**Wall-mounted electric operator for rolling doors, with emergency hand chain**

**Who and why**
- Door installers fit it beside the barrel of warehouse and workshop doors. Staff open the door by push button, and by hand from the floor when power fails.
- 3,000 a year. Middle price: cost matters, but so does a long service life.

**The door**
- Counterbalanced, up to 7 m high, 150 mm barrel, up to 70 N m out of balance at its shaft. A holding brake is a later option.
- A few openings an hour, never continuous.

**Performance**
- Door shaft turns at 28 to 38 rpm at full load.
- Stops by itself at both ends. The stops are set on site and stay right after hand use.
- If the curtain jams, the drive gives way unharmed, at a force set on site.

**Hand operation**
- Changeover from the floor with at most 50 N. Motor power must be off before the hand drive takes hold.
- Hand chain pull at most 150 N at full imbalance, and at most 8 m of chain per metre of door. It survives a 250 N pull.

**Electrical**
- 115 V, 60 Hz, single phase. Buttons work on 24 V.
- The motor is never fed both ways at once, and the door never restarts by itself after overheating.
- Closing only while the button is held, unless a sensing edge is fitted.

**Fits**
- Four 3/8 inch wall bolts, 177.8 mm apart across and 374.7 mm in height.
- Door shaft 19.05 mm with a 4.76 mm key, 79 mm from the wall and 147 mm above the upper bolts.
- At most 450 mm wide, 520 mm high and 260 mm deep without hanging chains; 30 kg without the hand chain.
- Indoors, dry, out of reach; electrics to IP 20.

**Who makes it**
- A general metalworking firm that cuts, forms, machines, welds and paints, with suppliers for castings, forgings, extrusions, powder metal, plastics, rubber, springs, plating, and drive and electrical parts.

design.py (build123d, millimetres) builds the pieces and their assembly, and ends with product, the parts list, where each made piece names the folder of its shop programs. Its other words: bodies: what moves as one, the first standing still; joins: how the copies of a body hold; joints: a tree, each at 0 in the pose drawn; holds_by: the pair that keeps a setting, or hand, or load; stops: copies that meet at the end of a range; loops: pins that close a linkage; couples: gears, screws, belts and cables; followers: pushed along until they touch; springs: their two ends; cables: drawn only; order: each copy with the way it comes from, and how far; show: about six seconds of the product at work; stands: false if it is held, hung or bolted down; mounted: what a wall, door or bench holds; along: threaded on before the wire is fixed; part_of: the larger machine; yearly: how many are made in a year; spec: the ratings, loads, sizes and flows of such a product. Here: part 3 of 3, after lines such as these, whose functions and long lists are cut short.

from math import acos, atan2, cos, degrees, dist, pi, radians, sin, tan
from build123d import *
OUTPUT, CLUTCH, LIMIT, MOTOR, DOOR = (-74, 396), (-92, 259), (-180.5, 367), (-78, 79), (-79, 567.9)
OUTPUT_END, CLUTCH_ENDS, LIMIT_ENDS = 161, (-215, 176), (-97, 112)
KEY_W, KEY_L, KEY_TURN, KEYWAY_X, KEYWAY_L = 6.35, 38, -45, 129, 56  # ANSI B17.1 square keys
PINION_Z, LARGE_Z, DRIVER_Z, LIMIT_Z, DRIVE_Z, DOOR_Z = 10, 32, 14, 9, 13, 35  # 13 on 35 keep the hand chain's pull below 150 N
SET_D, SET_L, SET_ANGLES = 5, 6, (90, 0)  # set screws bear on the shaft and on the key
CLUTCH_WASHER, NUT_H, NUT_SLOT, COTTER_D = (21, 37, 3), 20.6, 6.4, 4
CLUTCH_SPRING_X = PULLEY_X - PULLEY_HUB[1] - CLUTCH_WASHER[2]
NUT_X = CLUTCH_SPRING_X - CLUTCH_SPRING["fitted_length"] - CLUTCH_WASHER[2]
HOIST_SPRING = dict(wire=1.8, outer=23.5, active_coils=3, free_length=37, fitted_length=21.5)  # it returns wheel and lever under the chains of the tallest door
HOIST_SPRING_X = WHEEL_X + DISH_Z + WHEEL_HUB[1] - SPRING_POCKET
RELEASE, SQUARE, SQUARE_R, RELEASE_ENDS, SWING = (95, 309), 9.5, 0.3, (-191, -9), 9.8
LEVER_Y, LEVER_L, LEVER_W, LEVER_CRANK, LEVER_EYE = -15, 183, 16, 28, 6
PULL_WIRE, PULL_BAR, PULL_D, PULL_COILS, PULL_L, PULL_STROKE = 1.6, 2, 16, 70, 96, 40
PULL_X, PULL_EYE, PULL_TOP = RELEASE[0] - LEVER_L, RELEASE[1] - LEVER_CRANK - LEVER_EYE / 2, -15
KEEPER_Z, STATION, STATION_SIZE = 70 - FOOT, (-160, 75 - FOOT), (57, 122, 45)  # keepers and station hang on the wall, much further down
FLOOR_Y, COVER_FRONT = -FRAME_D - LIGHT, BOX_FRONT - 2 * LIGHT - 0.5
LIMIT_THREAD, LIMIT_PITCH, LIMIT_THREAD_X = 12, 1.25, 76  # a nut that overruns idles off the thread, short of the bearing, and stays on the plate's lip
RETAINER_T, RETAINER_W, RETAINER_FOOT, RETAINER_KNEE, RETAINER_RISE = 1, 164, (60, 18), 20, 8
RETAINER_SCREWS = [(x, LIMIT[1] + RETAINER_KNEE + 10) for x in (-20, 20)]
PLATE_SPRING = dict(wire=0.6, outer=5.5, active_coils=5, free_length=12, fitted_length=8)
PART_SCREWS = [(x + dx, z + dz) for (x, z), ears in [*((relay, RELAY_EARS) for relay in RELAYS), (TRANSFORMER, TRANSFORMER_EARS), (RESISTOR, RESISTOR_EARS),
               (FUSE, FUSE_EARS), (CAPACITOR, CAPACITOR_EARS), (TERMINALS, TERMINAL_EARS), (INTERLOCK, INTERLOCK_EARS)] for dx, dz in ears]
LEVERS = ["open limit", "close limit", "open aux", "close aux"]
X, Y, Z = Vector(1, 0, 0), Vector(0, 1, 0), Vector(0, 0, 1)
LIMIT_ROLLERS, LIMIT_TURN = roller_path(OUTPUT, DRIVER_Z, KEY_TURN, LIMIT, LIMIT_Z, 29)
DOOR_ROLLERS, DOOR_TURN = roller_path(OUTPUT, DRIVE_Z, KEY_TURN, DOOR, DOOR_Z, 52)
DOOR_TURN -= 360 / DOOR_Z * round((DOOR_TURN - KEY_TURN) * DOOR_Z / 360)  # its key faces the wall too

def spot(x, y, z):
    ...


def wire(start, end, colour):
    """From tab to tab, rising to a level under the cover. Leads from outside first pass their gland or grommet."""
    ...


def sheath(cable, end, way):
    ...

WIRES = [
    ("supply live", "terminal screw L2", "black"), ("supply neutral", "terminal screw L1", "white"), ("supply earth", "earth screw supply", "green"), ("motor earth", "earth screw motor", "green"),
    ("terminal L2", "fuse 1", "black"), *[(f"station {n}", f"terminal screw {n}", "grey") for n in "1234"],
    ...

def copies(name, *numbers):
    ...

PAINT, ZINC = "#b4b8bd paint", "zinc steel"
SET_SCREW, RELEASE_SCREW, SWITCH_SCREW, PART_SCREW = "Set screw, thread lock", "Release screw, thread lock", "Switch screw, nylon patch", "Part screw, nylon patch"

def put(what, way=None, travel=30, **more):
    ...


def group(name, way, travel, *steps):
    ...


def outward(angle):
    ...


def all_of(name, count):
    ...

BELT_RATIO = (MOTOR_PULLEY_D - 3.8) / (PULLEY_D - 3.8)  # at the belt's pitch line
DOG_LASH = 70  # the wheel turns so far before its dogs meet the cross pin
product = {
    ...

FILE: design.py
    "couples": [
        {"follows": "clutch", "drive": "motor", "between": ["Clutch pulley-1", "Motor pulley-1"], "belt": "Belt-1"},  # through the slip clutch
        {"follows": "output", "drive": "clutch", "between": ["Large sprocket-1", "Pinion-1"], "belt": "Reduction chain-1", "ratio": PINION_Z / LARGE_Z},
        {"follows": "door", "drive": "output", "between": ["Door sprocket-1", "Drive sprocket-1"], "belt": "Door chain-1", "ratio": DRIVE_Z / DOOR_Z},
        {"follows": "limit", "drive": "output", "between": ["Limit sprocket-1", "Limit driver-1"], "belt": "Limit chain-1", "ratio": DRIVER_Z / LIMIT_Z},
        *[{"follows": name, "drive": "limit", "ratio": -LIMIT_PITCH / 360, "between": [f"Limit nut-{n}", "Limit shaft-1"]} for n, name in ((1, "open nut"), (2, "close nut"))],
    ],
    "followers": [
        {"joint": "slider.slide", "between": ["Release holder-1", "Yoke-1"], "toward": -1},
        {"joint": "interlock", "between": ["Interlock plunger-1", "Interlock actuator-1"], "toward": 1},
        *[{"joint": name, "between": [f"Switch lever-{n}", f"Limit nut-{2 - n % 2}"], "toward": -1} for n, name in enumerate(LEVERS, 1)],
    ],
    "springs": [
        {"copy": "Clutch spring-1", "from": ["clutch", spot(NUT_X + CLUTCH_WASHER[2], *CLUTCH)], "to": ["slip", spot(CLUTCH_SPRING_X, *CLUTCH)]},
        {"copy": "Hoist spring-1", "from": ["wheel", spot(HOIST_SPRING_X, *CLUTCH)], "to": ["clutch", spot(HOIST_SPRING_X + HOIST_SPRING["fitted_length"], *CLUTCH)]},
        *[{"copy": f"Plate spring-{n}", "from": ["retainer", spot(x, FLOOR_Y - RETAINER_T, z)], "to": ["frame", spot(x, FLOOR_Y - RETAINER_T - PLATE_SPRING["fitted_length"], z)]}
          for n, (x, z) in enumerate(RETAINER_SCREWS, 1)],
    ],

    "cables": [
        *[wire(*ends) for ends in WIRES],  # each end has a crimped receptacle, of the flag kind on the relays, or a ring under its screw
        # the release is a sash chain, with a split ring at the lever's eye and at each loop of the spring
        {"d": 3, "finish": ZINC, "through": [["release", spot(PULL_X, LEVER_Y, PULL_EYE), [0, 0, -1]], ["pull", spot(PULL_X, LEVER_Y, PULL_TOP - PULL_BAR), [0, 0, -1]]]},
        {"d": 3, "finish": ZINC, "through": [["pull", spot(PULL_X, LEVER_Y, PULL_TOP - PULL_L + PULL_BAR), [0, 0, -1]], ["frame", spot(PULL_X, LEVER_Y, KEEPER_Z), [0, 0, -1]],
                                             ["frame", [PULL_X, LEVER_Y, 20], [0, 0, -1]]]},
        sheath("supply", spot(-130, 0, 0), Y),
        sheath("station", spot(STATION[0], -STATION_SIZE[2] / 2, STATION[1] + STATION_SIZE[1] / 2), -Z),
    ],
    "order": [
        put("Right side-1"),
        put(["Output bearing-1", "Clutch bearing-1"], X),
        *group("release", X, 215, put("Release bracket-1"), put(copies("Frame bolt", 5, 6), X), *group("release shaft", Y, 190, put("Release shaft-1"), put("Release lever-1", Y)),
               put("Yoke-1", -Z, 40), put(copies(RELEASE_SCREW, 2, 3), -X), put("Interlock actuator-1", X), put(copies(RELEASE_SCREW, 1), X)),
        put(copies("Lock nut", 9, 10), -X),
        {"group": "output shaft", "steps": [put("Output shaft-1"), *group("large wheel", X, 170, put("Large hub-1"), put("Large sprocket-1", -X)), put("Large pin-1", -Y, 55)]},
        put("@output shaft", -X, 240),
        *group("clutch shaft", -X, 250, put("Clutch shaft-1"), put("Pinion-1", X, 190), put("Pinion pin-1", -Y)),
        put("Reduction chain-1", in_place="opened"),
        put(all_of("Spacer", 2), Y, 45), put(copies("Frame washer", 1, 3), X), put(copies("Frame bolt", 1, 3), X), put(copies("Lock nut", 1, 3), path=[[-10, 0, 0], [0, 40, 0]]),
        *group("left side", -X, 175, put("Left side-1"), put(["Output bearing-2", "Clutch bearing-2"], -X), put(["Motor-1", "Motor shaft-1"], X, 65),
               put(copies("Frame washer", 5, 6, 7, 8), -X), put(copies("Lock nut", 5, 6, 7, 8), -X)),
        put(copies("Frame washer", 2, 4), -X), put(copies("Frame bolt", 2, 4), -X), put(copies("Lock nut", 2, 4), path=[[10, 0, 0], [0, 40, 0]]),
        put("Output circlip-1", X, 95), put("Output circlip-2", -X, 95), *[put(f"Clutch E-ring-{n}", path=[[0, 0, -30], [k * 110, 0, 0]]) for n, k in ((1, 1), (2, -1))],
        *group("clutch plate", -X, 145, put("Clutch hub-1"), put("Clutch plate-1", -X)), put("Clutch pin-1", -Y, 40),
        put("Clutch disc-1", -X, 120), *group("pulley", -X, 120, put("Clutch pulley-1"), put("Pulley bush-1", X)),
        *[put(copy, -X, 100) for copy in ("Clutch washer-1", "Clutch spring-1", "Clutch washer-2", "Castle nut-1")], put("Cotter pin-1", -Y, 45),
        put("Motor pulley-1", -X, 45), put(copies(SET_SCREW, 7), Y, 15),
        put("Belt-1", in_place="wound"),  # it is rolled on with the motor raised in its slots
        *group("holder", X, 130, put("Release holder-1"), put("Clutch bearing-3", X)), put("Bushing-1", X, 90),
        *group("guide", X, 80, put("Chain guide-1"), put("Guide liner-1", -X)),
        *group("wheel", X, 70, put("Wheel hub-1"), put(all_of("Dog pin", 2), X, 45), put("Wheel half-1", -X), put("Wheel half-2", -X)),  # the hub stands on an anvil, which stops the pins; they then clock the halves
        put("Hoist spring-1", X, 40), put("Hoist washer-1", X), put("Cross pin-1", -Y, 45),
        *group("box", -Y, 100, put("Box-1"), put(all_of("Plate screw", 2), Y), put(all_of("Earth washer", 2), -Y), put(all_of("Earth screw", 2), -Y),
               put("Grommet-1", -Y), put(all_of("Gland", 2), -X), put(all_of("Gland nut", 2), X),
               put("Retaining plate-1", -Y, 80), put(all_of("Plate spring", 2), -Y), put(all_of("Plate nut", 2), -Y),
               put(all_of("Limit nut", 2), -Y, 70), put("Limit shaft-1", X, 200), put("Limit bearing-1", X, 35), put("Limit bearing-2", -X),
               put("Limit sprocket-1", X), put("Limit pin-1", outward(LIMIT_TURN)),
               *[put(copy, -X) for copy in ("Limit shim-1", "Wave washer-1", "Limit shim-2", "Limit shim-3")], put("Limit E-ring-1", Z),
               put(all_of("Nut plate", 2), Y), put(all_of("Standoff", 8), -Y, 80), put(all_of("Limit switch", 4) + all_of("Switch lever", 4), -Y, 70), put(all_of(SWITCH_SCREW, 8), -Y, 80),
               put(["Interlock switch-1", "Interlock plunger-1"], path=[[-8, 0, 0], [0, -80, 0]]),
               put([*all_of("Relay", 2), "Transformer-1", "Resistor-1", "Fuse block-1", "Capacitor-1", "Terminal block-1"], -Y, 80), put("Capacitor clamp-1", -Y, 80),
               put(all_of(PART_SCREW, len(PART_SCREWS)), -Y, 80)),
        put(copies("Frame bolt", 7, 8, 9, 10), Y, 20), put(copies("Frame washer", 9, 10, 11, 12), -Y, 80), put(copies("Lock nut", 11, 12, 13, 14), -Y, 80),
        *[put(f"Key-{n}", path=[list(outward(KEY_TURN) * 8), [k * 90, 0, 0]]) for n, k in ((1, 1), (2, -1))], put("Limit driver-1", X, 60), put("Drive sprocket-1", -X, 40),
        *[put(copies(SET_SCREW, n), outward(KEY_TURN + angle), 14) for n, angle in ((1, 90), (2, 0), (3, -90), (4, 0))],
        put("Limit chain-1", in_place="opened"),
        put("Cover-1", -Y, 85), put(copies("Cover screw", 1, 2), X), put(copies("Cover screw", 3, 4), -X),
        *group("door", Z, 100, put("Door shaft-1"), put("Door key-1", outward(DOOR_TURN), 10), *group("door wheel", X, 100, put("Door hub-1"), put("Door sprocket-1", -X)),
               *[put(copies(SET_SCREW, n), outward(DOOR_TURN + angle)) for n, angle in zip((5, 6), SET_ANGLES)]),
        put("Door chain-1", in_place="opened"), put("Hand chain-1", in_place="threaded"), put([*all_of("Chain keeper", 2), "Pull spring-1", "Button station-1"], -Y),  # on site; the hand chain is closed last
    ],
    "spec": {
        "volts": 115, "watts": 373, "ip": 20, "size": [CLUTCH_ENDS[1] - CLUTCH_ENDS[0], -COVER_FRONT, None],
        "work": [{"drive": "release", "by": "hand", "out": "slider.slide", "travel": 8},
                 {"drive": "motor", "by": "motor", "out": "output", "travel": 40 * 360, "newtons": 35000, "rated": 3560}],
        "loads": [{"joint": "output", "newton_metres": 44}, {"joint": "release", "newtons": 100}, {"on": "Wheel half-1", "newtons": 250, "way": [0, 0, -1]}],
    },
    "show": [
        {"move": {"motor": 3 * 360 / BELT_RATIO}, "seconds": 2.5, "steady": True},
        {"move": {"release": SWING}, "seconds": 0.8},
        {"move": {"wheel": DOG_LASH}, "seconds": 0.4},
        {"move": {"wheel": DOG_LASH + 360, "motor": 4 * 360 / BELT_RATIO}, "seconds": 2, "steady": True},
        {"move": {"release": 0}, "seconds": 0.5},
    ],
}
